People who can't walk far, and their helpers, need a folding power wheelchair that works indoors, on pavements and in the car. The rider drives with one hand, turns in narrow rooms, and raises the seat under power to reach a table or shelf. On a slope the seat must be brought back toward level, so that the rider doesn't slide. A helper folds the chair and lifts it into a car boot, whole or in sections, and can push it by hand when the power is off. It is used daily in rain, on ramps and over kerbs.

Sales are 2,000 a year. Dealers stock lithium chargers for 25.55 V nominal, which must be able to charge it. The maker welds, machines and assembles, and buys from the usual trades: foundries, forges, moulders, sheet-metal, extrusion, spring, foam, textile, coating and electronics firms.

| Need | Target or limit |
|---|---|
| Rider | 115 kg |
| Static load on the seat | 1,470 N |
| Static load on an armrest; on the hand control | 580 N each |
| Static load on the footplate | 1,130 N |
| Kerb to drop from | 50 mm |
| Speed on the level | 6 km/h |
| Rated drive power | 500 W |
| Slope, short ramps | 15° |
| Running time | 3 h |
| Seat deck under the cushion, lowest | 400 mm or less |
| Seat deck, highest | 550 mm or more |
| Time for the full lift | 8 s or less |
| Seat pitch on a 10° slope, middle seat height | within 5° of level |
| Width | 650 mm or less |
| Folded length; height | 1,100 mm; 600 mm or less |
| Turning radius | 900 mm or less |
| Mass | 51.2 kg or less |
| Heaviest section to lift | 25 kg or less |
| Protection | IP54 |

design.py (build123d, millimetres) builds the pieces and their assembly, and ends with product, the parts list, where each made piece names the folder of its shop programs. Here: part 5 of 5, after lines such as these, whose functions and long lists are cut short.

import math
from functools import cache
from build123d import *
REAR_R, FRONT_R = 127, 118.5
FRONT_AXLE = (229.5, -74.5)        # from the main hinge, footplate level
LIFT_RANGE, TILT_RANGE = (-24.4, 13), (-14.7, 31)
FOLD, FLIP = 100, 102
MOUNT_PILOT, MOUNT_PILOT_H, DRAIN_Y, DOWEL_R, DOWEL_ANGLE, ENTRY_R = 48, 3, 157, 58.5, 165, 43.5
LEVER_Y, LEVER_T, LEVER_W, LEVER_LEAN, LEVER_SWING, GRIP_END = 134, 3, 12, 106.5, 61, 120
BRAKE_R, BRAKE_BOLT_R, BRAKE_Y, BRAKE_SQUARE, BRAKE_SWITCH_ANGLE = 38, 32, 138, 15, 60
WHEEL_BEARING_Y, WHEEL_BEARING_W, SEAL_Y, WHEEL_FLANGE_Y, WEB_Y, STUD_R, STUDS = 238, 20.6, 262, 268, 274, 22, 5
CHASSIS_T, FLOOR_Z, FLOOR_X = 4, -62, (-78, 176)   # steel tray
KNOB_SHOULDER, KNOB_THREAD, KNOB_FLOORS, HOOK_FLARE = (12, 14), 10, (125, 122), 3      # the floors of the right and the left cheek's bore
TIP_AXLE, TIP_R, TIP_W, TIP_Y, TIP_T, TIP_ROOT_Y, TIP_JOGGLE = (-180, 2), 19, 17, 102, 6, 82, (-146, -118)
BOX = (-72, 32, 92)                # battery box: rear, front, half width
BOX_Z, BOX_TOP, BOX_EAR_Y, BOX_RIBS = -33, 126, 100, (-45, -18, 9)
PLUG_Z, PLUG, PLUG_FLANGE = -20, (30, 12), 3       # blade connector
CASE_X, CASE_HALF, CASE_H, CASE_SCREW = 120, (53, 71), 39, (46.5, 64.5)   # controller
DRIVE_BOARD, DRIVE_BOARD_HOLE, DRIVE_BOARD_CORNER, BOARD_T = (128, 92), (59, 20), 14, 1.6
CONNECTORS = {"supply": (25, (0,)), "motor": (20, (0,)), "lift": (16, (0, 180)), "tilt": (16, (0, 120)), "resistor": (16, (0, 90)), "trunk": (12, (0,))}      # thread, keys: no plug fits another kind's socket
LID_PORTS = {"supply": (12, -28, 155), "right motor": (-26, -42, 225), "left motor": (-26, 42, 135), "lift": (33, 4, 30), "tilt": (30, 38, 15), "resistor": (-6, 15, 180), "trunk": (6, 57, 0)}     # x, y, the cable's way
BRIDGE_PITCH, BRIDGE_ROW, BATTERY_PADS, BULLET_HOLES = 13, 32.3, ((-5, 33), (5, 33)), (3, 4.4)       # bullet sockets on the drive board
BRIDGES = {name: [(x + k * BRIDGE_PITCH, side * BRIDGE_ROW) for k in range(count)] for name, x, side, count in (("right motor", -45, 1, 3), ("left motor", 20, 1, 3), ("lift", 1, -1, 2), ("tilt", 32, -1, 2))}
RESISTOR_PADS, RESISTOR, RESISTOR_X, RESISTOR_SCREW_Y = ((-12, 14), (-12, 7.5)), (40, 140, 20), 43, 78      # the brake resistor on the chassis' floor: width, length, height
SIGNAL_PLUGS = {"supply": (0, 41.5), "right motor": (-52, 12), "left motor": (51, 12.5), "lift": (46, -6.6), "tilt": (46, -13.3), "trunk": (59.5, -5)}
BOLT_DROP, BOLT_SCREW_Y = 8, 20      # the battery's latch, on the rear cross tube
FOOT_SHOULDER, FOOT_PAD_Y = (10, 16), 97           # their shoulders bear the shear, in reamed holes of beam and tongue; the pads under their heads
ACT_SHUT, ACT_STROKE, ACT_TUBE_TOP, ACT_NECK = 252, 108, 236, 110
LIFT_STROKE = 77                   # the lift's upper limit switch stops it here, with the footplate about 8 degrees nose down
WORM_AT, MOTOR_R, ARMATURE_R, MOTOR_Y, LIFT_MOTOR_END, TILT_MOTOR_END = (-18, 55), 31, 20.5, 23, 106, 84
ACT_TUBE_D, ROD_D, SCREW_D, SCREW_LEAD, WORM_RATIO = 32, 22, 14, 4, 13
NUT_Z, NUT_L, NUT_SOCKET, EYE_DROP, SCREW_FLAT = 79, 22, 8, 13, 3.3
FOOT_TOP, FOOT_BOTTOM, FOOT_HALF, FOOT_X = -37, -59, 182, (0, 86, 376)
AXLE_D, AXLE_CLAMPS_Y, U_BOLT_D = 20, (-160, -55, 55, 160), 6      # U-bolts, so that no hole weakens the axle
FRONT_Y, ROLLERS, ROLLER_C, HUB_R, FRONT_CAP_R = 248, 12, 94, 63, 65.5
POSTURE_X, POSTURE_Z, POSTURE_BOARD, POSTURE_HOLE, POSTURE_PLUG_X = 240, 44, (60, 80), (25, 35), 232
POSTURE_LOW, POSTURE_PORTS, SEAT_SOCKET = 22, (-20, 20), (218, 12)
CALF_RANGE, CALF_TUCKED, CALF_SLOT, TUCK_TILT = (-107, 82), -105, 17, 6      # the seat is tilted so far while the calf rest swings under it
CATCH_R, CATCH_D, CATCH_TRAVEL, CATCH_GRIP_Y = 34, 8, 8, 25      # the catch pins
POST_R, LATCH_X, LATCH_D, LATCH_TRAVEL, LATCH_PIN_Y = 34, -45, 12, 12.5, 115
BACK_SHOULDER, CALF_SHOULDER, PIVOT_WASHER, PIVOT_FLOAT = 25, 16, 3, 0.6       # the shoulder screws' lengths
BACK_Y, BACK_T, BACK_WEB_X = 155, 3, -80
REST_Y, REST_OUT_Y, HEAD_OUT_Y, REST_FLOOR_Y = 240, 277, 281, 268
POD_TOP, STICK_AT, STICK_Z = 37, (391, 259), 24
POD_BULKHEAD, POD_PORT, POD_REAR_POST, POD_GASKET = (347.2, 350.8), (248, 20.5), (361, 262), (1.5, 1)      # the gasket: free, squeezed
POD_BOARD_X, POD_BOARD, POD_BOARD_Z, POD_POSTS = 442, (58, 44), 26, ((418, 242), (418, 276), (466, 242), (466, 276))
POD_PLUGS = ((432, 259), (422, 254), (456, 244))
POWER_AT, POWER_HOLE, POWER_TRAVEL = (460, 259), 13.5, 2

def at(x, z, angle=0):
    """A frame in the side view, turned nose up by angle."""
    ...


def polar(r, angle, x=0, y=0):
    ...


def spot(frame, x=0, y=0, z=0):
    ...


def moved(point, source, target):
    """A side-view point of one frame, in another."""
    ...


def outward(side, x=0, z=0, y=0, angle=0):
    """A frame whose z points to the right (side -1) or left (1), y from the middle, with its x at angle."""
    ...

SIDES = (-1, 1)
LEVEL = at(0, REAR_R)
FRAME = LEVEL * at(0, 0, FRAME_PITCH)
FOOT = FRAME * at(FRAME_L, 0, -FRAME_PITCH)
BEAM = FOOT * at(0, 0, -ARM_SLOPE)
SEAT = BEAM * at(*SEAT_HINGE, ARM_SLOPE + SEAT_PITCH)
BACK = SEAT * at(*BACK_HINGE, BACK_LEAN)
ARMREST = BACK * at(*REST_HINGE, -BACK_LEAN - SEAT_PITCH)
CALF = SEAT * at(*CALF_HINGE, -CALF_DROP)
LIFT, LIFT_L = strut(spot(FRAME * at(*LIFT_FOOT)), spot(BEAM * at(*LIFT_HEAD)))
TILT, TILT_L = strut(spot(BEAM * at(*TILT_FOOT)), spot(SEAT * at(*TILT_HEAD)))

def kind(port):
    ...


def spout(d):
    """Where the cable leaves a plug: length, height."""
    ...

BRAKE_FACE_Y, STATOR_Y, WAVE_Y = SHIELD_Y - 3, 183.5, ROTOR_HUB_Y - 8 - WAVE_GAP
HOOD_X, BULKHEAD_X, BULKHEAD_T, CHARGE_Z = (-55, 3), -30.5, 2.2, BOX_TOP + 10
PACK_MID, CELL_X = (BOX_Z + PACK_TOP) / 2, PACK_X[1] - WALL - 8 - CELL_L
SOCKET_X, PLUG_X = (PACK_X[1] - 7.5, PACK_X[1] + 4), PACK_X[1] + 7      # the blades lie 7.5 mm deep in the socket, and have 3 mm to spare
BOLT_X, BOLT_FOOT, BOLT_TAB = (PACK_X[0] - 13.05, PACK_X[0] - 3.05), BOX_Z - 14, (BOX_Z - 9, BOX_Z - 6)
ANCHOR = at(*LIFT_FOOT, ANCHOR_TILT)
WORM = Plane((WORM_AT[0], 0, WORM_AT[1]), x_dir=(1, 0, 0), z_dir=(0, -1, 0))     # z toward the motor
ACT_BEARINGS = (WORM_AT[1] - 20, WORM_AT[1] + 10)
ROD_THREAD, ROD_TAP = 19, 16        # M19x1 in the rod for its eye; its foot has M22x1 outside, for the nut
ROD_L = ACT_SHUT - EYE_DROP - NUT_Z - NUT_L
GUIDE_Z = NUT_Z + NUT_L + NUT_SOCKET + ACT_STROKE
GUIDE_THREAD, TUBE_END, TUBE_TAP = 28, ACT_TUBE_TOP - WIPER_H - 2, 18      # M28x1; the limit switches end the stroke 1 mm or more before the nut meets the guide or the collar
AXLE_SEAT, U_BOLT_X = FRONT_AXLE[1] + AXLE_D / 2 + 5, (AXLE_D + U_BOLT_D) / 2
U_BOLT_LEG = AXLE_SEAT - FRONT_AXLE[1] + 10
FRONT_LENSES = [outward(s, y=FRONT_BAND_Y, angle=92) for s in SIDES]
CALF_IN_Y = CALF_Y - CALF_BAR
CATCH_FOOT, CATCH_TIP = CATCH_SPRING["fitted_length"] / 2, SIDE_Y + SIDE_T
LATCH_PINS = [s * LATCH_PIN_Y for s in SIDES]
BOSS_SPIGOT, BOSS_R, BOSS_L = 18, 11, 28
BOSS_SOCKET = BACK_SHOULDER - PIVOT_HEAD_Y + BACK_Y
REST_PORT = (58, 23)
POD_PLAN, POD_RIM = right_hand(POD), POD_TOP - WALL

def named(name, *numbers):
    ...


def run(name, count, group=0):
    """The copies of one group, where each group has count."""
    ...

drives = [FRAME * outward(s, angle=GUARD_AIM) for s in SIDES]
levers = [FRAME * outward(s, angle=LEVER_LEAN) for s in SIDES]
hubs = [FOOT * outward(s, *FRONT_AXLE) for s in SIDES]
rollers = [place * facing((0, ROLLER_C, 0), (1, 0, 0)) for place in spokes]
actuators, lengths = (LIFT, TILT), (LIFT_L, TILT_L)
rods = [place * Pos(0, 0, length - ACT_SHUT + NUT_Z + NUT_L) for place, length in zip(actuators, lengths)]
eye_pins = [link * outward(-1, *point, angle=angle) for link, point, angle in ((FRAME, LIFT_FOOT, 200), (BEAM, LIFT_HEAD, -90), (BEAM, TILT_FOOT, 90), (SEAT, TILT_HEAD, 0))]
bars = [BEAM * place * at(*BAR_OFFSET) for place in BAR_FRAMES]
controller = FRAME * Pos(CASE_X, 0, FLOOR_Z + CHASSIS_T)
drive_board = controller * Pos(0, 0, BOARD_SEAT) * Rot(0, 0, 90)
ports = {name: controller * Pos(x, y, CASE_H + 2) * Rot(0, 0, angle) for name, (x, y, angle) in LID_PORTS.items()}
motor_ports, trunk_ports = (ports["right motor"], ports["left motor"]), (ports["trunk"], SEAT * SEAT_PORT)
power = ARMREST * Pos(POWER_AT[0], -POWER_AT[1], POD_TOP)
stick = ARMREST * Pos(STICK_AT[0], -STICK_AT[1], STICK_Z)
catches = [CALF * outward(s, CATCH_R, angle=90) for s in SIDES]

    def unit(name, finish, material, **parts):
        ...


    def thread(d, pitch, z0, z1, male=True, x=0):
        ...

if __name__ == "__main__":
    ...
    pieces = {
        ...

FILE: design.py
        **unit("screw-in ball stud 7.6, with tapping thread 4.2 x 13", "zinc steel", "steel", Cover_stud=4),
        **unit("flanged PTFE-lined bush 20 x 23 x 21.5", "bronze", "bronze", Main_bush=20),
        **unit("flanged PTFE-lined bush 16 x 18 x 17", "bronze", "bronze", Seat_bush=9),
        **unit("flanged polymer bush 6 x 8 x 4", "#d9cf7a plastic", "acetal (POM)", Latch_bush=0.2),
        **unit("flanged polymer bush 20 x 23 x 27", "black plastic", "acetal (POM)", Armrest_bush=5),
        **unit("star knob with shoulder screw 12 x 14, M8 x 10", "black plastic", "steel", Frame_knob=32),
        **unit("star knob screw DIN 6336 M6 x 30", "black plastic", "steel", Seat_knob=20),
        **{name: words for use, size, contacts, grams in (("Supply", 25, "2 x 70 A and 1 x 5 A", 24), ("Motor", 20, "3 x 30 A and 9 x 2 A", 16), ("Lift", 16, "2 x 20 A and 3 x 2 A, key A", 10),
                                                          ("Tilt", 16, "2 x 20 A and 3 x 2 A, key B", 10), ("Resistor", 16, "2 x 20 A, key C", 10), ("Trunk", 12, "6 x 2 A", 6))
           for name, words in {**unit(f"panel socket M{size}x1, IP67, {contacts}, with leads", "black plastic", "plastic", **{f"{use} socket": grams}),
                               **unit(f"latching right-angle plug for M{size}, IP67, {contacts}", "black plastic", "plastic", **{f"{use} plug": 1.5 * grams})}.items()},
        **unit("aluminium-clad brake resistor 2.2 ohm, 165 x 40 x 20, IP65, 300 W on a heat sink, with a thermal switch for 150 C and leads", "aluminium", "aluminium", Brake_resistor=260),
        **unit("panel nut M25x1", "brass", "brass", Supply_nut=9), **unit("panel nut M20x1", "brass", "brass", Motor_nut=6),
        **unit("panel nut M16x1", "brass", "brass", Actuator_nut=4), **unit("panel nut M12x1", "brass", "brass", Socket_nut=2),
        **unit("latching changeover push switch 12 mm, M12x1, IP67", "black plastic", "plastic", Power_switch=5, Power_button=1),
        **unit("slam latch with sprung bolt and thumb tab, 8 mm throw", "black plastic", "plastic", Battery_latch=14, Battery_bolt=4),
        **unit("lithium-ion pack 7S6P of 18650 cells, 25.55 V 15.6 Ah", "#2f6db5 plastic", "plastic", Cell_pack=2050),
        **unit("battery protection board 7S 60 A (100 A for 10 s) with thermistor and 70 A fuse, and a 7.5 A fuse and blocking diode in its charging lead", "green plastic", "FR4", Battery_monitor=70),
        **unit("flanged battery blade socket 70 A with two charging blades, sealed to IP65", "black plastic", "plastic", Battery_socket=8),
        **unit("flanged battery blade plug 70 A with two charging blades, sealed to IP65, leads moulded on", "black plastic", "plastic", Dock_plug=14),
        **unit("push-pull charging socket M12x1, IP67, 5 A, three touch-proof sleeves: plus, minus and drive inhibit", "black plastic", "plastic", Charge_socket=9),
        **unit("sealing cap for a 12 mm socket, with tab", "black rubber", "rubber EPDM", Charge_cap=1),
        **unit("two-axis Hall joystick 5 V, sprung to its centre, with gaiter, IP67", "black plastic", "plastic", Joystick_base=38, Joystick_stick=12, Joystick_boot=3),
    }
    for name, words in {
        **{f"{use.title()} socket": {"threads": thread(d, 1, 0, -10)} for use, (d, _) in CONNECTORS.items()}, "Charge socket": {"threads": thread(12, 1, 0, -9)}, "Power switch": {"threads": thread(12, 1, 0, -12)},
        **{f"{use} nut": {"threads": thread(d, 1, 0, -3, False)} for use, d in (("Supply", 25), ("Motor", 20), ("Actuator", 16), ("Socket", 12))},
        "Frame knob": {"threads": thread(8, 1.25, -KNOB_SHOULDER[1], -KNOB_SHOULDER[1] - KNOB_THREAD)}, "Seat knob": {"threads": thread(6, 1, 0, -30)}, "Panel screw": {"threads": thread(4, 0.7, 0, -24)},
        **{f"{use} screw": {"threads": thread(8, 1.25, -shoulder, -shoulder - 13)} for use, shoulder in (("Back pivot", BACK_SHOULDER), ("Calf pivot", CALF_SHOULDER), ("Foot", FOOT_SHOULDER[1]))},
        "Pivot boss": {"threads": thread(8, 1.25, -BOSS_SOCKET, -BOSS_L, False)},
        "Screw nut": {"threads": thread(ROD_D, 1, 0, NUT_SOCKET, False)}, "Actuator rod": {"threads": [*thread(ROD_D, 1, 0, NUT_SOCKET + 2), *thread(ROD_THREAD, 1, ROD_L - ROD_TAP, ROD_L, False)]},
        "Rod eye": {"threads": thread(ROD_THREAD, 1, -EYE_DROP, -EYE_DROP - 13)},
        "Lead screw": {"threads": thread(6, 1, ACT_BEARINGS[0] - 9, ACT_BEARINGS[0] + 2)}, "Brake cam": {"threads": thread(4, 0.7, LEVER_Y + 0.3, BRAKE_Y + 3.9, False)},
        "Actuator tube": {"threads": thread(GUIDE_THREAD, 1, TUBE_END - TUBE_TAP, TUBE_END, False)}, "Rod guide": {"threads": thread(GUIDE_THREAD, 1, GUIDE_Z + 2, TUBE_END - 2)},
        "Axle bolt": {"threads": [t for s in SIDES for t in thread(U_BOLT_D, 1, U_BOLT_LEG - 16, U_BOLT_LEG, x=s * U_BOLT_X)]},
        "Cover stud": {"threads": thread(4.2, -1.4, 0, -13)}, "Lever screw": {"threads": thread(4, 0.7, 0, -7)}, **dict.fromkeys(("Bearing circlip", "Wave washer", "Seat cover", "Back cover", "Calf cover"), {"flexible": True}), **dict.fromkeys(("Brake switch", "Position sensor", "Tilt position sensor"), {"finish": "black plastic", "material": "plastic"}),
        "Joystick boot": {"finish": "black rubber", "material": "rubber"},
        "Battery screw": {"finish": "blackened steel"}, "Front guard screw": {"finish": "blackened steel"}, "Hall sensors": {"finish": "green plastic"}, "Rotor": {"finish": "steel"},
        **dict.fromkeys(("Armature", "Tilt armature"), {"finish": "copper"}), **dict.fromkeys(("Worm wheel", "Tilt worm wheel"), {"finish": "bronze"}),
    }.items():
        pieces[name].update(words)

    # ============================================================ bodies, joins, joints and order
    bodies, joins, joints, couples, loops, stops, drives_list = {"frame": ["Chassis-1"]}, [], [], [], [], [], []

    def xyz(frame, x=0, y=0, z=0):
        return [round(v, 4) for v in spot(frame, x, y, z)]

    def way(frame, x=0, y=0, z=0):
        return [round(v, 6) for v in spot(frame, x, y, z) - spot(frame)]

    def join(how, first, *others):
        joins.extend([first, other, how] for other in others)

    def joint(name, base, members, place, axis=(0, 1, 0), kind="hinge", **words):
        bodies[name] = members
        joints.append({"name": name, "type": kind, "on": base, "moves": name, "at": xyz(place), "axis": list(axis), **words})

    def put(names, source=None, travel=40, **words):
        return {"put": [names] if isinstance(names, str) else names, **({"from": list(source), "travel": travel} if source else {}), **words}

    def group(name, *steps):
        return {"group": name, "steps": list(steps)}

    def race(use, number):
        return [f"{use} bearing inner-{number}", f"{use} bearing outer-{number}"]

    UP, RIGHT, LEFT = (0, 0, 1), (0, -1, 0), (0, 1, 0)
    HANDS = (("right", "Right", RIGHT, LEFT), ("left", "Left", LEFT, RIGHT))
    PINCHED = {f"{hand} catch": CATCH_TRAVEL for hand, *_ in HANDS}

    joint("lift", "frame", ["Right beam-1", "Left beam-1", "Right arm cover-1", "Left arm cover-1", "Head plate-1", "Seat pin-1", "Footplate-1", "Foot mat-1", "Front axle-1", "Right front guard-1", "Left front guard-1",
                            *run("Main bush", 2), *run("Cross bar", 2), *run("Bar lug", 4), *run("Bar sleeve", 8), *run("Bar screw", 8), *run("Head screw", 2), *run("Foot screw", 4), *run("Foot nut", 4), *run("Axle bolt", 4), *run("Axle nut", 8),
                            "Belly cover-1", *run("Belly screw", 4), *run("Cover grommet", 6), *run("Cover stud", 6),
                            *run("Front guard screw", 4), *run("Hub bearing inner", 4), *named("Lens", 3, 4), *named("Grommet", 3, 4), *named("End washer", 3, 4, 5, 6), *named("End screw", 3, 4, 5, 6), *named("Clevis pin", 2, 3), *named("Pin clip", 2, 3)],
          BEAM, range=LIFT_RANGE)
    joint("tilt", "lift", ["Seat carrier-1", "Hinge tube-1", "Seat pan-1", "Seat cushion-1", "Seat cover-1", "Posture board-1", "Posture cover-1", "Trunk socket-2", "Trunk plug-2", "Socket nut-2", "Clevis pin-4", "Pin clip-4", *run("Seat bush", 2), *run("Seat lug", 2), *run("Seat knob", 4),
                           *run("Seat side", 2), *run("Seat tube", 3), *run("Pan screw", 4), *run("Posture screw", 4)], SEAT, RIGHT, range=TILT_RANGE)
    joint("back fold", "tilt", ["Back frame-1", "Back tube-1", "Armrest tube-1", "Back shell-1", "Back panel-1", "Back cushion-1", "Back cover-1", *run("Pivot plate", 2), *run("Armrest spindle", 2), *run("Shell screw", 4), *run("Panel screw", 6),
                                *run("Latch spring", 2), *run("Latch tab", 2), *run("Latch bush", 4), *run("Pivot boss", 2), *run("Back pivot screw", 2), *run("Pivot washer", 2), *named("End washer", 7, 8), *named("End screw", 7, 8)],
          BACK, range=(0, FOLD), after={"back latch": LATCH_TRAVEL, "right armrest": FLIP, "left armrest": FLIP}, holds_by=["Latch rod-1", "Seat side-1"])
    joint("back latch", "back fold", ["Latch rod-1", "Latch paddle-1", *run("Paddle screw", 2), *run("Latch guide pin", 2)], BACK * at(LATCH_X, 0), way(BACK, x=-1), "slide", range=(0, LATCH_TRAVEL))
    joint("calf rest", "tilt", ["Calf brace-1", "Calf tray-1", "Calf pad-1", "Calf cover-1", *run("Calf rail", 2), *run("Brace screw", 2), *run("Tray screw", 4), *run("Tray nut", 4), *run("Calf pivot screw", 2), *run("Pivot washer", 2, 1), "Catch spring-1"],
          CALF, RIGHT, range=CALF_RANGE, after={**PINCHED, "tilt": TUCK_TILT}, holds_by=["Catch pin-1", "Seat side-1"])

    drive_steps, wheel_steps, rest_steps, actuator_steps = [], [], [], []
    for k, (hand, Hand, out, into) in enumerate(HANDS):
        n, a, b = k + 1, 2 * k + 1, 2 * k + 2

        def one(*names):
            return [f"{name}-{n}" for name in names]

        # hub drive
        joint(f"{hand} wheel", "frame", [*one("Wheel shaft", "Reducer carrier", "Circlip", "Rim", "Tyre", "Rear cap", "Wheel bearing inner"), *run("Wheel screw", STUDS, k)], drives[k])
        joint(f"{hand} rotor", "frame", [*one("Rotor", "Rotor shaft", "Reducer sun", "Brake hub", "Brake disc"), *run("Rotor bearing inner", 2, k)], drives[k])
        joint(f"{hand} brake lever", "frame", one("Brake cam", "Brake lever", "Lever grip", "Lever screw"), drives[k], range=(0, LEVER_SWING), holds_by=one("Brake cam", "Brake magnet"))
        joint(f"{hand} anti-tip roller", "frame", one("Anti-tip roller"), FRAME * outward(SIDES[k], *TIP_AXLE, TIP_Y - TIP_W / 2))
        couples.append({"follows": f"{hand} rotor", "drive": f"{hand} wheel", "ratio": 23, "between": one("Reducer sun", "Reducer carrier"), "unit": True})
        # 0.82 N m (twice that at its peak) through 23:1 at 90%; a slope of 15 degrees asks 29 N m of each wheel, and its brake holds 69.
        drives_list.append({"joint": f"{hand} wheel", "by": one("Stator", "Rotor"), "rated": 17, "peak": 34, "speed": 750, "brake": True})
        join("glue", *one("Stator", "Motor housing", "Hall sensors"))
        join("press", *one("Rotor shaft", "Rotor"), *run("Rotor bearing inner", 2, k))
        join("glue", *one("Rotor shaft", "Reducer sun", "Brake hub"))
        join("press", *one("Drive mount", "Drive dowel"))
        join("press", *one("Gear housing", "Shaft seal", "Wheel bearing outer"))
        join("snap", *one("Gear housing", "Bearing circlip"))
        join("press", *one("Wheel shaft", "Wheel bearing inner"))
        join("glue", *one("Wheel shaft", "Reducer carrier"))
        join("snap", *one("Wheel shaft", "Circlip"))
        join("press", *one("Brake lever", "Lever grip"))
        join("snap", *one("Rim", "Rear cap"))
        join("snap", *one("Drive mount", "Grommet"))
        join("glue", *one("Rim", "Tyre"))
        join("glue", *one("Rear guard", "Lens"))
        drive_steps += [
            group(f"{hand} output", put(one("Gear housing")), put(race("Wheel", n), out), put(one("Bearing circlip"), out), put(one("Shaft seal"), out), put(one("Wheel shaft"), out, 60), put(one("Circlip"), into)),
            group(f"{hand} rotor set", put(one("Rotor shaft")), put(one("Rotor"), out, 60), put(race("Rotor", a), into), put(race("Rotor", b), out)),
            group(f"{hand} motor", put(one("Motor housing")), put(one("Stator"), out), put(one("Hall sensors"), out), put(one("Wave washer"), out, 50), put(f"@{hand} rotor set", out, 60),
                  put(one("Brake hub"), into), put(one("Brake magnet", "Brake disc", "Brake cam", "Brake switch"), into), put(run("Brake screw", 3, k), into), put(one("Reducer ring", "Reducer sun", "Reducer carrier"), out)),
            group(f"{hand} drive", put(one("Drive mount")), put(one("Grommet"), into, 15), put(one("Drive dowel"), out), put(one("Rear guard"), into, 50), put(run("Guard screw", 3, k), into), put(one("Lens"), way(drives[k], x=1)), put(one("Brake lever"), way(levers[k], x=1), 80),
                  put(one("Lever grip"), way(levers[k], x=1)), put(f"@{hand} motor", out), put(f"@{hand} output", out), put(run("Tie screw", 4, k), out, 60), put(one("Lever screw"), into)),
            put(f"@{hand} drive", out), put(run("Drive screw", 4, k), into),
            group(f"{hand} rear wheel", put(one("Rim")), put(one("Tyre"), out, 70)), put(f"@{hand} rear wheel", out, 70), put(run("Wheel screw", STUDS, k), out), put(one("Rear cap"), out)]

        # roller wheel
        numbers = range(k * ROLLERS + 1, n * ROLLERS + 1)
        joint(f"{hand} front wheel", "lift", [*one("Front hub", "Hub plate", "Front cap"), *run("Hub bearing outer", 2, k), *(c for name in ("Spoke", "Spoke screw", "Spoke dowel", "Roller axle") for c in run(name, ROLLERS, k))], hubs[k])
        for r in numbers:
            along, against = (way(rollers[r - 1], z=z) for z in (1, -1))
            joint(f"roller {r}", f"{hand} front wheel", [f"Roller core-{r}", f"Roller bush-{r}", f"Roller tread-{r}"], rollers[r - 1] * Pos(0, 0, 35), along)
            join("overmould", f"Roller tread-{r}", f"Roller core-{r}")
            join("press", f"Roller bush-{r}", f"Roller core-{r}")
            join("glue", f"Roller axle-{r}", f"Spoke-{r}")
            wheel_steps.append(group(f"roller set {r}", put(f"Roller core-{r}"), put(f"Roller tread-{r}", along, 60), put(f"Roller bush-{r}", against, 50), put(f"Spoke-{r}", against, 30), put(f"Roller axle-{r}", along, 50)))
        join("press", *one("Front hub"), *run("Hub bearing outer", 2, k), *run("Spoke dowel", ROLLERS, k))
        join("snap", *one("Front hub", "Front cap"))
        join("glue", f"{Hand} front guard-1", f"Lens-{n + 2}")
        wheel_steps += [
            group(f"{hand} roller wheel", put(one("Front hub")), put(race("Hub", a), out), put(race("Hub", b), out), put(run("Spoke dowel", ROLLERS, k), into, 20),
                  put([f"@roller set {r}" for r in numbers], into, 50), put(one("Hub plate"), into), put(run("Spoke screw", ROLLERS, k), into)),
            put(f"{Hand} front guard-1", out, 130), put(run("Front guard screw", 2, k), out), put(f"Lens-{n + 2}", way(FRONT_LENSES[k], x=1)),
            put(f"@{hand} roller wheel", out, 60), put(f"End washer-{n + 4}", out), put(f"End screw-{n + 4}", out), put(one("Front cap"), out)]

        # armrest
        pod = ["Pod case-1", "Pod grommet-1", "Horn membrane-1", "Pod gasket-1", "Pod lid-1", "Keypad-1", "Power switch-1", "Socket nut-4", "Lamp window-1", "Joystick board-1", "Joystick base-1", "Joystick boot-1",
               *run("Pod lid screw", 5), *run("Pod screw", 4)] if hand == "right" else []
        cover = ("Armrest cover-1", "Left armrest cover-1")[k]
        joint(f"{hand} armrest", "back fold", [f"{Hand} armrest-1", cover, *one("Armrest bush", "Stop pin", "Armrest insert", "Reflector", "Arm pad"), *run("Armrest screw", 2, k), *pod], ARMREST, RIGHT, range=(0, FLIP), holds_by="hand")
        stops += [{"joint": f"{hand} armrest", "at": end, "between": one("Stop pin", "Pivot plate")} for end in (0, FLIP)]
        join("press", f"{Hand} armrest-1", *one("Armrest bush", "Stop pin"))
        join("glue", f"{Hand} armrest-1", *one("Armrest insert", "Reflector", "Arm pad"))      # tape, which peels off to reach the pivot's screw
        join("weld", *one("Pivot plate", "Armrest spindle"), "Armrest tube-1")
        rest_steps += [
            group(f"{hand} armrest set", put(f"{Hand} armrest-1"), put(one("Armrest bush"), into), put(one("Stop pin"), into), put(cover, into), put(run("Armrest screw", 2, k), into)),
            put(f"@{hand} armrest set", out, 50), put(f"End washer-{n + 6}", out), put(f"End screw-{n + 6}", out), put(one("Armrest insert"), out), put(one("Reflector"), out)]

        # catch of the calf rest
        joint(f"{hand} catch", "calf rest", one("Catch pin", "Catch grip"), catches[k] * Pos(0, 0, CALF_IN_Y), into, "slide", range=(0, CATCH_TRAVEL))
        join("press", *one("Catch pin", "Catch grip"))

        # actuator: the first lifts, the second tilts
        use, base, head, place = (("lift", "frame", "lift", LIFT), ("tilt", "lift", "tilt", TILT))[k]
        along = way(place, z=1)
        case, sensor, can, armature, wheel = (f"{k * 'tilt '}{name}-1".capitalize() for name in ("gear case", "position sensor", "motor can", "armature", "worm wheel"))
        joint(f"{use} actuator", base, [case, sensor, can, *one("Actuator tube", "Rod guide", "Rod wiper"), *run("Screw bearing outer", 2, k)], place)
        joint(f"{use} rod", f"{use} actuator", one("Screw nut", "Actuator rod", "Rod eye"), rods[k], along, "slide", range=(ACT_SHUT - lengths[k], ACT_SHUT + (LIFT_STROKE, ACT_STROKE)[k] - lengths[k]))
        joint(f"{use} screw", f"{use} actuator", [wheel, *one("Lead screw", "Lead screw lock nut"), *run("Screw bearing inner", 2, k)], place * Pos(0, 0, WORM_AT[1]), along)
        joint(f"{use} armature", f"{use} actuator", [armature], place * WORM.location)
        loops.append({"between": [f"{use} rod", head], "at": xyz(place, z=lengths[k]), "axis": [0, 1, 0]})
        couples += [{"follows": f"{use} screw", "drive": f"{use} rod", "ratio": -360 / SCREW_LEAD, "between": one("Lead screw", "Screw nut"), "unit": True},
                    {"follows": f"{use} armature", "drive": f"{use} screw", "ratio": WORM_RATIO, "between": [armature, wheel], "unit": True}]
        join("glue", case, *one("Actuator tube"), *run("Screw bearing outer", 2, k))
        join("press", *one("Rod guide", "Rod wiper"))
        join("press", wheel, *run("Screw bearing inner", 2, k))
        actuator_steps += [
            group(f"{use} spindle", put(wheel), put(race("Screw", a), way(place, z=-1)), put(race("Screw", b), along), put(one("Lead screw", "Screw nut"), along, 60), put(one("Lead screw lock nut"), way(place, z=-1))),
            group(f"{use} unit", put(case), put(sensor, LEFT), put(f"@{use} spindle", along, 100), put([can, armature], RIGHT, 45), put(one("Actuator rod"), along, 150),
                  put(one("Actuator tube"), along, 260), put(one("Rod guide"), along, 160), put(one("Rod wiper"), along, 160), put(one("Rod eye"), along))]

    joint("joystick", "right armrest", ["Joystick stick-1", "Joystick knob-1"], stick, UP, "ball", range=(-15, 15), holds_by=["Joystick stick-1", "Joystick base-1"])
    joint("power button", "right armrest", ["Power button-1"], power, (0, 0, -1), "slide", range=(0, POWER_TRAVEL), holds_by=["Power button-1", "Power switch-1"])
    joint("battery latch", "frame", ["Battery bolt-1"], LEVEL * at(sum(BOLT_X) / 2, BOLT_TAB[0]), (0, 0, -1), "slide", range=(0, BOLT_DROP), holds_by=["Battery bolt-1", "Battery latch-1"])
    # A rider of 115 kg asks 3.4 kN to lift and 2.1 kN to tilt. Without current, the wrap spring holds the screw.
    drives_list += [{"joint": "lift", "by": ["Motor can-1", "Armature-1"], "rated": 474, "peak": 720, "speed": 10, "brake": True},
                    {"joint": "tilt", "by": ["Tilt motor can-1", "Tilt armature-1"], "rated": 245, "peak": 370, "speed": 9, "brake": True}]

    # Welds are MAG fillets. Round seats that are glued take retaining compound. Machine screws without a lock nut, and the threads of the actuators' rods and guides, are locked with a patch.
    join("weld", "Chassis-1", *run("Cross tube", 3), "Right anti-tip arm-1", "Left anti-tip arm-1")

    join("weld", "Cross tube-1", "Right anti-tip arm-1", "Left anti-tip arm-1")
    join("weld", "Anchor tube-1", "Anchor plate-1", "Left anchor plate-1", *run("Anchor lug", 2))
    join("weld", "Cross bar-1", *run("Bar lug", 2))
    join("weld", "Cross bar-2", *run("Bar lug", 2, 1))
    join("weld", "Seat carrier-1", "Hinge tube-1", *run("Seat lug", 2))
    join("weld", "Hinge tube-1", *run("Seat lug", 2))
    join("weld", "Seat side-1", *run("Seat tube", 3))
    join("weld", "Seat side-2", *run("Seat tube", 3))
    join("weld", "Back frame-1", "Back tube-1", "Armrest tube-1", *run("Pivot boss", 2))
    join("weld", "Back tube-1", *run("Latch tab", 2))
    join("press", "Back frame-1", *run("Latch bush", 2))
    for n in (1, 2):
        join("press", f"Latch tab-{n}", f"Latch bush-{n + 2}")
    for n, cheek in enumerate(("Right cheek-1", "Left cheek-1"), 1):
        join("glue", cheek, f"Hook pin-{n}")
        join("press", cheek, *run("Anchor dowel", 2, n - 1))
        join("press", ("Anchor plate-1", "Left anchor plate-1")[n - 1], *run("Anchor dowel", 2, n - 1))
        join("press", cheek, f"Hook cap-{n}", f"Hinge cap-{n}")
    join("snap", "Left beam-1", *named("Grommet", 3, 4))
    for k, (_, Hand, *_) in enumerate(HANDS):
        for grommet, stud in zip(run("Cover grommet", 3, k), run("Cover stud", 3, k)):
            join("snap", grommet, f"{Hand} beam-1", stud)
    join("glue", "Controller case-1", "Controller gasket-1")
    join("press", "Right beam-1", "Main bush-1")
    join("press", "Left beam-1", "Main bush-2")
    join("press", "Hinge tube-1", *run("Seat bush", 2))
    join("press", "Latch rod-1", *run("Latch guide pin", 2))
    for use, n in (("Supply", 1), ("Motor", 1), ("Motor", 2), ("Lift", 1), ("Tilt", 1), ("Resistor", 1), ("Trunk", 1), ("Trunk", 2)):      # the plugs latch in their sockets and come off by hand
        join("press", f"{use} socket-{n}", f"{use} plug-{n}")
    join("glue", "Joystick stick-1", "Joystick knob-1")
    join("glue", "Pod case-1", "Pod gasket-1", "Horn membrane-1")
    join("snap", "Pod case-1", "Pod grommet-1")
    join("glue", "Pod lid-1", "Joystick base-1", "Lamp window-1")
    join("glue", "Battery box-1", "Charge hood-1", "Dock plug-1", *run("Battery buffer", 2))
    join("press", "Charge socket-1", "Charge cap-1")
    join("glue", "Cell pack-1", "Battery case-1", "Battery monitor-1")
    join("glue", "Battery case-1", "Battery socket-1")
    join("glue", "Battery lid-1", "Battery case-1", "Battery handle-1")      # sealant in both screwed joints
    join("press", "Dock plug-1", "Battery socket-1")      # the grip of the blades
    # The mat is stuck on with tape that peels off, and the covers, whose hems are glued to their foam, are held by hook tape
    join("glue", "Footplate-1", "Foot mat-1")
    join("glue", "Seat cover-1", "Seat cushion-1", "Seat pan-1")
    join("glue", "Back cover-1", "Back cushion-1", "Back panel-1")
    join("glue", "Calf cover-1", "Calf pad-1", "Calf tray-1")

    frame_up, frame_rear, seat_up, seat_down = way(FRAME, z=1), way(FRAME, x=-1), way(SEAT, z=1), way(SEAT, z=-1)
    back_front, back_rear, REAR, BELOW = way(BACK, x=1), way(BACK, x=-1), (-1, 0, 0), (0, 0, -1)
    under_tube = [way(FRAME, z=15), way(FRAME, x=10), way(FRAME, z=120)]

    def pinned(number, *further):
        return [put(f"Clevis pin-{number}", path=[[0, -38, 0], *further]), put(f"Pin clip-{number}", way(eye_pins[number - 1], x=-1), 14)]

    def upholstered(foam, cover, source):
        return [group(f"covered {foam.lower()}", put(f"{foam}-1"), put(f"{cover}-1", source, 90)), put(f"@covered {foam.lower()}", source)]

    def hinged(use, washers, source):
        return [put(washers[0], source, 25), put(washers[1], RIGHT), put(f"{use} pivot screw-1", RIGHT), put(f"{use} pivot screw-2", LEFT)]

    order = [
        # lift frame
        *actuator_steps,
        *(group(f"{use} strut", put(f"Cross bar-{i + 1}"), put(run("Bar lug", 2, i), way(bars[i], 1, 0, 1)), put(f"@{use} unit", way(bars[i], x=1), 60), *pinned(i + 2)) for i, use in enumerate(("lift", "tilt"))),
        group("carrier", put("Seat carrier-1"), put(run("Seat lug", 2), seat_down), put("Hinge tube-1", RIGHT, 180), put("Seat bush-1", RIGHT), put("Seat bush-2", LEFT)),
        group("anchor beam", put("Anchor tube-1"), put("Anchor plate-1", RIGHT), put("Left anchor plate-1", LEFT), put(run("Anchor lug", 2), UP)),
        put("Footplate-1"), put("Front axle-1", BELOW), put(run("Axle bolt", 4), BELOW, 50), put(run("Axle nut", 8), UP), put("Foot mat-1", UP),
        put("Right beam-1", RIGHT), put(run("Foot nut", 4), BELOW, 30), put(run("Foot screw", 2), RIGHT), put(run("Bar sleeve", 4), LEFT, 20),
        put("@lift strut", LEFT, 220), put("Belly cover-1", way(BEAM, z=1), 90), put("@tilt strut", LEFT, 220), put(run("Bar screw", 4), RIGHT),
        put(run("Bar sleeve", 4, 1), LEFT, 20), group("left beam", put("Left beam-1"), put(named("Grommet", 3, 4), RIGHT, 15)), put("@left beam", LEFT),
        put(run("Bar screw", 4, 1), LEFT), put(run("Foot screw", 2, 1), LEFT), put("Head plate-1", way(BEAM, x=-1), 90), put(run("Head screw", 2), way(BEAM, z=-1)),
        put("Main bush-1", RIGHT), put("Main bush-2", LEFT), put("@carrier", UP, 60), put("Seat pin-1", RIGHT, 220), *pinned(4),
        put("End washer-3", RIGHT), put("End screw-3", RIGHT), put("End washer-4", LEFT), put("End screw-4", LEFT),
        *(step for k, (hand, Hand, out, into) in enumerate(HANDS) for step in (
            put(run("Belly screw", 2, k), out), put(run("Cover grommet", 3, k), out), group(f"{hand} cover", put(f"{Hand} arm cover-1"), put(run("Cover stud", 3, k), into)), put(f"@{hand} cover", out))),
        *wheel_steps,
        group("cheeks", put("@anchor beam"), put("Right cheek-1", RIGHT), put("Left cheek-1", LEFT), put(run("Anchor dowel", 2), LEFT, 20), put(run("Anchor dowel", 2, 1), RIGHT, 20), put(run("Anchor screw", 3), LEFT, 25), put(run("Anchor screw", 3, 1), RIGHT, 25),
              put("Hook pin-1", RIGHT), put("Hook pin-2", LEFT), put("Hook cap-1", RIGHT), put("Hook cap-2", LEFT)),
        put("@cheeks", BELOW, 150), put("Main pin-1", RIGHT, 280), put("End washer-1", RIGHT), put("End screw-1", RIGHT), put("End washer-2", LEFT), put("End screw-2", LEFT), put("Hinge cap-1", RIGHT), put("Hinge cap-2", LEFT), *pinned(1, way(FRAME * ANCHOR, x=-200)),
        # drive unit
        group("drive unit", put("Chassis-1"), put(run("Cross tube", 3), frame_up, 130), put(["Right anti-tip arm-1", "Left anti-tip arm-1"], REAR, 60), *drive_steps,
              group("anti-tip axle", put("Anti-tip bar-1"), put("Anti-tip roller-1", RIGHT), put("Anti-tip roller-2", LEFT)), put("@anti-tip axle", REAR, 50), put("Anti-tip screw-1", RIGHT, 20), put("Anti-tip screw-2", LEFT, 20),
              put("Brake resistor-1", path=[way(FRAME, x=45), way(FRAME, z=120)]), put(run("Resistor screw", 2), path=[way(FRAME, z=15), way(FRAME, x=45), way(FRAME, z=120)]),
              group("controller", put("Controller case-1"), put("Drive board-1", frame_up), put(run("Board screw", 4), frame_up), put("Controller gasket-1", frame_up)), put("@controller", path=under_tube),
              group("lid", put("Controller lid-1"), put(["Supply socket-1", *run("Motor socket", 2), "Lift socket-1", "Tilt socket-1", "Resistor socket-1", "Trunk socket-1"], frame_up, 15),
                    put(["Supply nut-1", *run("Motor nut", 2), *run("Actuator nut", 3), "Socket nut-1"], way(FRAME, z=-1), 15)),
              put("@lid", path=under_tube), put(run("Controller screw", 4), frame_up, 55), put(["Supply plug-1", *run("Motor plug", 2), "Resistor plug-1"], frame_up, 10),
              group("dock", put("Battery box-1"), put("Dock plug-1", BELOW, 25), put(run("Battery buffer", 2), REAR, 110), group("hood", put("Charge hood-1"), put("Charge socket-1", REAR, 25), put("Socket nut-3", path=[[7.5, 0, 0], [0, 0, -25]])), put("@hood", UP), put("Charge cap-1", REAR, 25)),
              put("@dock", UP, 100), put(run("Box screw", 4), UP, 15), put(["Battery latch-1", "Battery bolt-1"], REAR, 30), put(run("Latch screw", 2), REAR, 30)),
        put("@drive unit", frame_rear, 200), *(put(f"Frame knob-{k + 1}", path=[[0, -travel * s, 0], way(FRAME, z=50), way(FRAME, x=62), [0, 300 * s, 0]]) for k, (s, travel) in enumerate(zip(SIDES, (24.5, 22)))),
        *(put(f"{use} plug-1", path=[way(FRAME, z=25), way(FRAME, x=40, z=20), [0, 350, 0]]) for use in ("Lift", "Tilt", "Trunk")),
        # seat
        group("seat", put("Seat side-1"), put(run("Seat tube", 3), LEFT), put("Seat side-2", LEFT),
              group("pan", put("Seat pan-1"), put("Posture board-1", seat_down), group("inlet", put("Posture cover-1"), put("Trunk socket-2", seat_down), put("Socket nut-2", seat_up)),
                    put("@inlet", seat_down), put(run("Posture screw", 4), seat_down)), put("@pan", seat_up, 40), put(run("Pan screw", 4), seat_up),
              group("calf", put("Calf tray-1"), put("Calf rail-1", RIGHT), put("Calf rail-2", LEFT), put(run("Tray screw", 2), RIGHT), put(run("Tray screw", 2, 1), LEFT), put(run("Tray nut", 2), LEFT, 15), put(run("Tray nut", 2, 1), RIGHT, 15),
                    put("Calf brace-1", way(CALF, z=-1)), put("Brace screw-1", LEFT), put("Brace screw-2", RIGHT), *upholstered("Calf pad", "Calf cover", way(CALF, z=1))),
              put("@calf", way(CALF, x=1), 90), *hinged("Calf", run("Pivot washer", 2, 1), seat_down),
              put("Catch pin-1", RIGHT, 160), put("Catch spring-1", LEFT, 15), put("Catch pin-2", LEFT, 160), put(run("Catch grip", 2), way(CALF, z=1), 22),
              group("back", put("Back frame-1"), put("Pivot boss-1", LEFT, 10), put("Pivot boss-2", RIGHT, 10), put("Back tube-1", back_front, 60), put("Armrest tube-1", RIGHT, 400),
                    put("Pivot plate-1", RIGHT), put("Pivot plate-2", LEFT), put("Armrest spindle-1", RIGHT), put("Armrest spindle-2", LEFT),
                    put(run("Latch tab", 2), way(BACK, z=-1), 30), put(run("Latch bush", 2), back_front, 15), put(run("Latch bush", 2, 1), back_rear, 15)),
              put("@back", way(BACK, z=1), 90), *hinged("Back", run("Pivot washer", 2), back_front),
              put("Latch rod-1", RIGHT, 340), put(run("Latch spring", 2), way(BACK, z=-1)), put(run("Latch guide pin", 2), back_front, 90), put("Latch paddle-1", back_front, 20), put(run("Paddle screw", 2), back_front, 20),
              put("Back shell-1", back_rear, 160), put(run("Shell screw", 4), back_front, 16), put("Back panel-1", back_front), put(run("Panel screw", 6), back_front),
              *upholstered("Back cushion", "Back cover", back_front), *upholstered("Seat cushion", "Seat cover", seat_up), *rest_steps,
              group("pod top", put("Pod lid-1"), put(["Joystick base-1", "Joystick stick-1", "Joystick boot-1"], BELOW, 50), put(["Power switch-1", "Power button-1"], UP), put("Socket nut-4", BELOW),
                    put("Keypad-1", BELOW), put("Lamp window-1", UP), put("Joystick knob-1", UP)),
              group("pod", put("Pod case-1"), put("Pod grommet-1", REAR), put("Horn membrane-1", UP), put("Pod gasket-1", UP), put("Joystick board-1", UP), put("@pod top", UP), put(run("Pod lid screw", 5), BELOW)),
              put("@pod", BELOW, 50), put(run("Pod screw", 4), BELOW), put(run("Arm pad", 2), UP)),
        put("@seat", seat_up, 60), *(put(f"Seat knob-{k + 1}", path=[way(SEAT, z=-30.5), way(SEAT, x=60, z=-10), way(SEAT, x=78), [0, 300 * s, 0]]) for k, s in enumerate(SIDES)),
        *(put(f"Seat knob-{k + 3}", path=[way(SEAT, z=-40), [0, 300 * s, 0]]) for k, s in enumerate(SIDES)),
        put("Trunk plug-2", path=[way(SEAT, z=-15), [0, 300, 0]]),
        # battery
        group("battery", put("Battery case-1"), put("Battery socket-1", (1, 0, 0)), put("Cell pack-1", REAR, 100), put("Battery monitor-1", REAR),
              group("battery face", put("Battery lid-1"), put("Battery handle-1", REAR), put(named("Battery screw", 5, 6), (1, 0, 0))), put("@battery face", REAR), put(run("Battery screw", 4), REAR)),
        put("@battery", path=[[-93, 0, 0], [0, 0, 40], [-20, 0, 0], [0, 0, 200]], aside={"Battery bolt-1": [0, 0, -BOLT_DROP]}),
    ]

    # ============================================================ cables
    # Rails: 25.55 V (21 to 29.4), 60 A and 100 A for 10 s, from the pack through its protection board and fuse to the drive board; 12 V, 1 A there for the gate drivers;
    # 5 V, 1 A for the Hall sensors and, by the trunk, for the posture and joystick boards, each of which makes its own 3.3 V. Both converters bear 60 V.
    # The battery's lead is a flat twin of 2 x 6 mm2 with the inhibit core, and the leads in the pack are flat braid. The charging socket reaches the pack by two blades, a fuse and a diode, and is dead without a charger.
    # Hub motors: a three-phase bridge each, 13 A and 26 A peak, by the motor cables (3 x 1.5 mm2), which are potted in the motor housings
    # and also carry the Hall sensors, the brake lever's switch, and the brake's 0.4 A. Each shunt reads both ways.
    # Brakes: each coil lies between a fuse behind a high-side switch and a low-side switch whose input is pulled down. The first opens when the processor's heartbeat stops, the second when the 12 V rail is off,
    # and the processor reads each coil's low side at every start and stop, so that a shorted switch or core is found.
    # When a full pack takes no more braking current, a chopper that needs no processor switches the brake resistor across the rail at 31.8 V: 14 A, 460 W, by its lead (2 x 1.5 mm2).
    # Actuators: an H-bridge each, 13 A peak for the lift and 8 A for the tilt, by their leads (2 x 1 mm2), which also carry the potentiometers; from these the controller keeps the seat's pitch within its limits.
    # The gyro sits on the posture board; the joystick, the keys and the horn on the joystick board; the boards talk by CAN in the trunk and the pod lead.
    # The power switch is the stop: it joins the core RUN of these two cables to FEED or, when off, to ground, and passes no processor. Off, it stops both converters:
    # the bridges are dead, the brakes close, and the chair draws 0.3 mA. RUN enables the 12 V rail through both lever switches, and a charger's inhibit pin pulls that line down through a diode.
    # The leads from the controller's lid end in bullets and plugs, and are 120 mm long, so that they are plugged with the lid held beside the case; their slack is not drawn
    # Cables that cross a hinge are cut 50 mm longer than they are drawn, and are tied on each side of it
    def cable(d, *stretches, finish="black rubber"):
        """A smooth run through stretches (body, frame, points ...)."""
        bodies_on_way, spots = zip(*((body, spot(frame, *p)) for body, frame, *points in stretches for p in points))
        legs = [(b - a).normalized() for a, b in zip(spots, spots[1:])]
        ways = [(a + b).normalized() for a, b in zip([legs[0], *legs], [*legs, legs[-1]])]
        return {"d": d, "finish": finish, "through": [[body, [round(v, 2) for v in p], [round(v, 3) for v in w]] for body, p, w in zip(bodies_on_way, spots, ways)]}

    def plugged(name):
        length, height = spout(kind(name)[0])
        return "frame", ports[name], (length, 0, height), (length + 2, 0, height)

    def pigtail(d, port, spot_on_board, height):
        """A wire from a socket in the controller's lid down to the board."""
        start, end = Vector(*LID_PORTS[port][:2], CASE_H - 9), spot(controller.inverse() * drive_board, *spot_on_board, BOARD_T + height)
        return cable(d, ("frame", controller, tuple(start), (*tuple(start + (end - start) * 0.3)[:2], CASE_H - 14), tuple(end)))

    cables = [
        cable(7, plugged("supply"), ("frame", FRAME, (80, -6, -6), (56, -1, -12)), ("frame", LEVEL, (BOX[1] + 6, 0, PLUG_Z))),
        *(cable(7, plugged(f"{hand} motor"), ("frame", FRAME, (60, s * 75, -5), (28, s * 94, 3)), ("frame", drive, (3, s * 7, 105), (-2, -s, 118.5), (-15, -2 * s, 126.5), (-33, -s, 131), (-42, -1, 140), (-ENTRY_R, -1, 150), (-ENTRY_R, -1, BRAKE_FACE_Y), (-ENTRY_R, -1, 178.5)))
          for s, drive, (hand, *_) in zip(SIDES, drives, HANDS)),
        *(cable(2, ("frame", drive, *((*polar(r, a), z) for r, a, z in ((33, BRAKE_SWITCH_ANGLE + 16, 140), (39, 92, 139.5), (43, 120, 143), (ENTRY_R, 150, 151), (ENTRY_R, 170, 161), (ENTRY_R, 175, 169), (ENTRY_R, 175, 178.5))))) for drive in drives),
        cable(5, plugged("resistor"), ("frame", FRAME, (78, 19, -7), (62, 30, -13), (50, 50, -25), (RESISTOR_X, 62, FLOOR_Z + CHASSIS_T + RESISTOR[2]))),
        cable(5, plugged("lift"), ("frame", FRAME, (196, 28, -12), (230, 34, -40), (262, 38, -46)), ("lift actuator", LIFT, (14, 42, 10), (14, 45, 42), (-14, 48, 70), (-37, 36, 85), (-40, 9, 87))),
        cable(5, plugged("tilt"), ("frame", FRAME, (200, 52, -14), (270, 56, -24), (312, 54, -24)), ("lift", BEAM, (-36, 52, -4)), ("tilt actuator", TILT, (-38, 48, 58), (-40, 32, 80), (-40, 9, 87))),
        cable(7, plugged("trunk"), ("frame", FRAME, (170, 59, -6), (210, 66, -15), (270, 69, -30), (322, 68, -34)),
              ("lift", BEAM, (-25, 68, -12), (-44, 63, 12), (-66, 72, 21), (-82, 88, 23), (-104, 106, 24), (-156, 106, 28), (-243, 105, 37), (-263, 91, 35), (-285, 68, 35), (-318, 59, 51)),
              ("tilt", SEAT, (74, 66, 11), (128, 56, 9), (162, 27, 9), (188, 20, 12.5)), ("tilt", trunk_ports[1], *plugged("trunk")[:1:-1])),
        cable(2.5, ("tilt", SEAT, (*SEAT_SOCKET, POSTURE_LOW + 10), (SEAT_SOCKET[0] + 6, SEAT_SOCKET[1] + 3, 35.5), (POSTURE_PLUG_X, POSTURE_PORTS[1], 37))),
        cable(5, ("tilt", SEAT, (POSTURE_PLUG_X, POSTURE_PORTS[0], 38), (220, POSTURE_PORTS[0] + 1, 24), (211, -33, 14.5), (204, -75, 16), (178, -110, 17.5), (110, -140, 17), (20, -152, 16), (-25, -167, 22), (-56, -173, 60)),
              ("back fold", BACK, (-26, -180, 0), (-24, -200, 42), (-12, -212, 78)), ("right armrest", ARMREST, (35, -218, 13), (REST_PORT[0] - 1, -REST_Y + 1, REST_PORT[1]), (83, -250, 28), (200, -250, 28), (290, -249, 29),
               *((x, -POD_PORT[0], POD_PORT[1]) for x in (340, 353)), (362, -244, 17), (371, -236.5, 10), (385, -237, 3.5), (398, -247, 3), (411, -257, 4), (425, -259, 9), (POD_PLUGS[0][0], -POD_PLUGS[0][1], POD_BOARD_Z - 4))),
        cable(2, ("right armrest", ARMREST, (STICK_AT[0] + 19, -253, 13), (416, -253.5, 15.5), (POD_PLUGS[1][0], -POD_PLUGS[1][1], POD_BOARD_Z - 4))),
        cable(2, ("right armrest", ARMREST, (POWER_AT[0], -POWER_AT[1], POD_TOP - 20), (459, -254, 12), (457, -247, 13), (POD_PLUGS[2][0], -POD_PLUGS[2][1], POD_BOARD_Z - 4))),
        cable(3, ("frame", LEVEL, (BULKHEAD_X - BULKHEAD_T / 2 + 9, 0, CHARGE_Z), (-16.5, 0, BOX_TOP + 7.5), (-11, 0, BOX_TOP - 2), (4, 0, 112), (20, 0, 104), (24.5, 0, 88), (24.5, 0, 30), (PLUG_X + 0.5, 0, PLUG_Z + PLUG[1] / 2 + PLUG_FLANGE))),
        *(cable(1.5, ("frame", LEVEL, (CELL_X - 6, y, 0), (CELL_X - 6, y, -20), (CELL_X, y, -26.5), (-30, y, -27), (7, y, -27), (SOCKET_X[0], y, PLUG_Z - 5)), finish=finish) for y, finish in ((-8, "red rubber"), (8, "black rubber"))),
        *(cable(1.5, ("frame", LEVEL, (CELL_X - 2, s * 63, PACK_MID), (CELL_X - 6, s * 58, PACK_MID), (CELL_X - 7, s * 50, PACK_MID)), finish=finish) for s, finish in zip(SIDES, ("red rubber", "black rubber"))),
        *(pigtail(4 if name == "supply" else 2.5, name, pad, 8) for name, pads in {"supply": BATTERY_PADS, "resistor": RESISTOR_PADS, **BRIDGES}.items() for pad in pads),
        *(pigtail(2, name, plug, 4) for name, plug in SIGNAL_PLUGS.items()),
    ]

    def posture(lift, tilt=0):
        """A pose of the arm. The rear frame pitches on its tyres, so that the front wheels stay on the floor; the seat stays level unless it is tilted."""
        x, z = moved(FRONT_AXLE, FOOT * at(0, 0, -lift), LEVEL)
        pitch = math.degrees(math.atan2(z, x) - math.asin((FRONT_R - REAR_R) / math.hypot(x, z)))
        return {"lift": lift, "rock": round(pitch, 3), "tilt": round(lift + pitch + tilt, 2)}

    product = {
        "name": "XSTO M4 folding power wheelchair",
        "yearly": 2000,
        "pieces": pieces, "bodies": bodies, "joins": joins, "joints": joints, "stops": stops, "loops": loops, "couples": couples, "drives": drives_list,
        "springs": [*({"copy": f"Latch spring-{i + 1}", "from": ["back fold", xyz(BACK, BACK_WEB_X + BACK_T + 1, y)], "to": ["back latch", xyz(BACK, LATCH_X - LATCH_D / 2, y)]} for i, y in enumerate(LATCH_PINS)),
                    {"copy": "Catch spring-1", "from": ["right catch", xyz(catches[0], z=CATCH_FOOT)], "to": ["left catch", xyz(catches[1], z=CATCH_FOOT)]}],
        "bends": [["Joystick boot-1", "Joystick stick-1"], ["Joystick boot-1", "Joystick knob-1"], ["Seat cover-1", "Back panel-1"]],      # folded, the back sinks into the seat's cloth and foam
        "rolls": {"along": [1, 0, 0], "wheels": [["right wheel", "Tyre-1"], ["left wheel", "Tyre-2"], ["right front wheel", *run("Roller tread", ROLLERS)], ["left front wheel", *run("Roller tread", ROLLERS, 1)]]},
        "tools": [{"on": "Seat cushion-1", "at": xyz(SEAT, 170, 0, 126), "payload_kg": 115}],
        "carries": [{"on": ["Seat pan-1"], "newtons": 1470}],
        "seat": "Seat cushion-1",
        "cables": cables,
        "order": order,
        "rocks": {"axis": [0, 1, 0], "centre": [0, 0, REAR_R], "range": sorted(posture(lift)["rock"] for lift in LIFT_RANGE)},
        "show": [{"move": {"roll": 400}, "seconds": 1.2}, *({"move": posture(lift), "seconds": 0.5, "steady": True} for lift in (6, 12)), {"move": posture(12, 10), "seconds": 0.5},
                 {"move": posture(12), "seconds": 0.4}, {"move": PINCHED, "seconds": 0.1}, {"move": {"calf rest": CALF_TUCKED}, "seconds": 0.5}, {"move": dict.fromkeys(PINCHED, 0), "seconds": 0.1},
                 *({"move": posture(lift), "seconds": time, "steady": True} for lift, time in ((0, 0.4), (-22, 0.8))), {"move": {"back latch": LATCH_TRAVEL}, "seconds": 0.2},
                 {"move": {"back fold": FOLD, "right armrest": FOLD, "left armrest": FOLD}, "seconds": 1.2}],
        "spec": {"grams": 51200, "volts": 25.55, "watts": 500, "ip": 54, "run_hours": 3,
                 "loads": [{"on": "Right armrest-1", "newtons": 580, "way": BELOW, "at": xyz(ARMREST, 250, -258, 39)}, {"on": "Pod case-1", "newtons": 580, "way": BELOW, "at": xyz(ARMREST, 430, -259, POD_RIM)},
                           {"on": "Footplate-1", "newtons": 1130, "way": BELOW, "at": xyz(FOOT, 260, 0, FOOT_TOP)}]},
    }
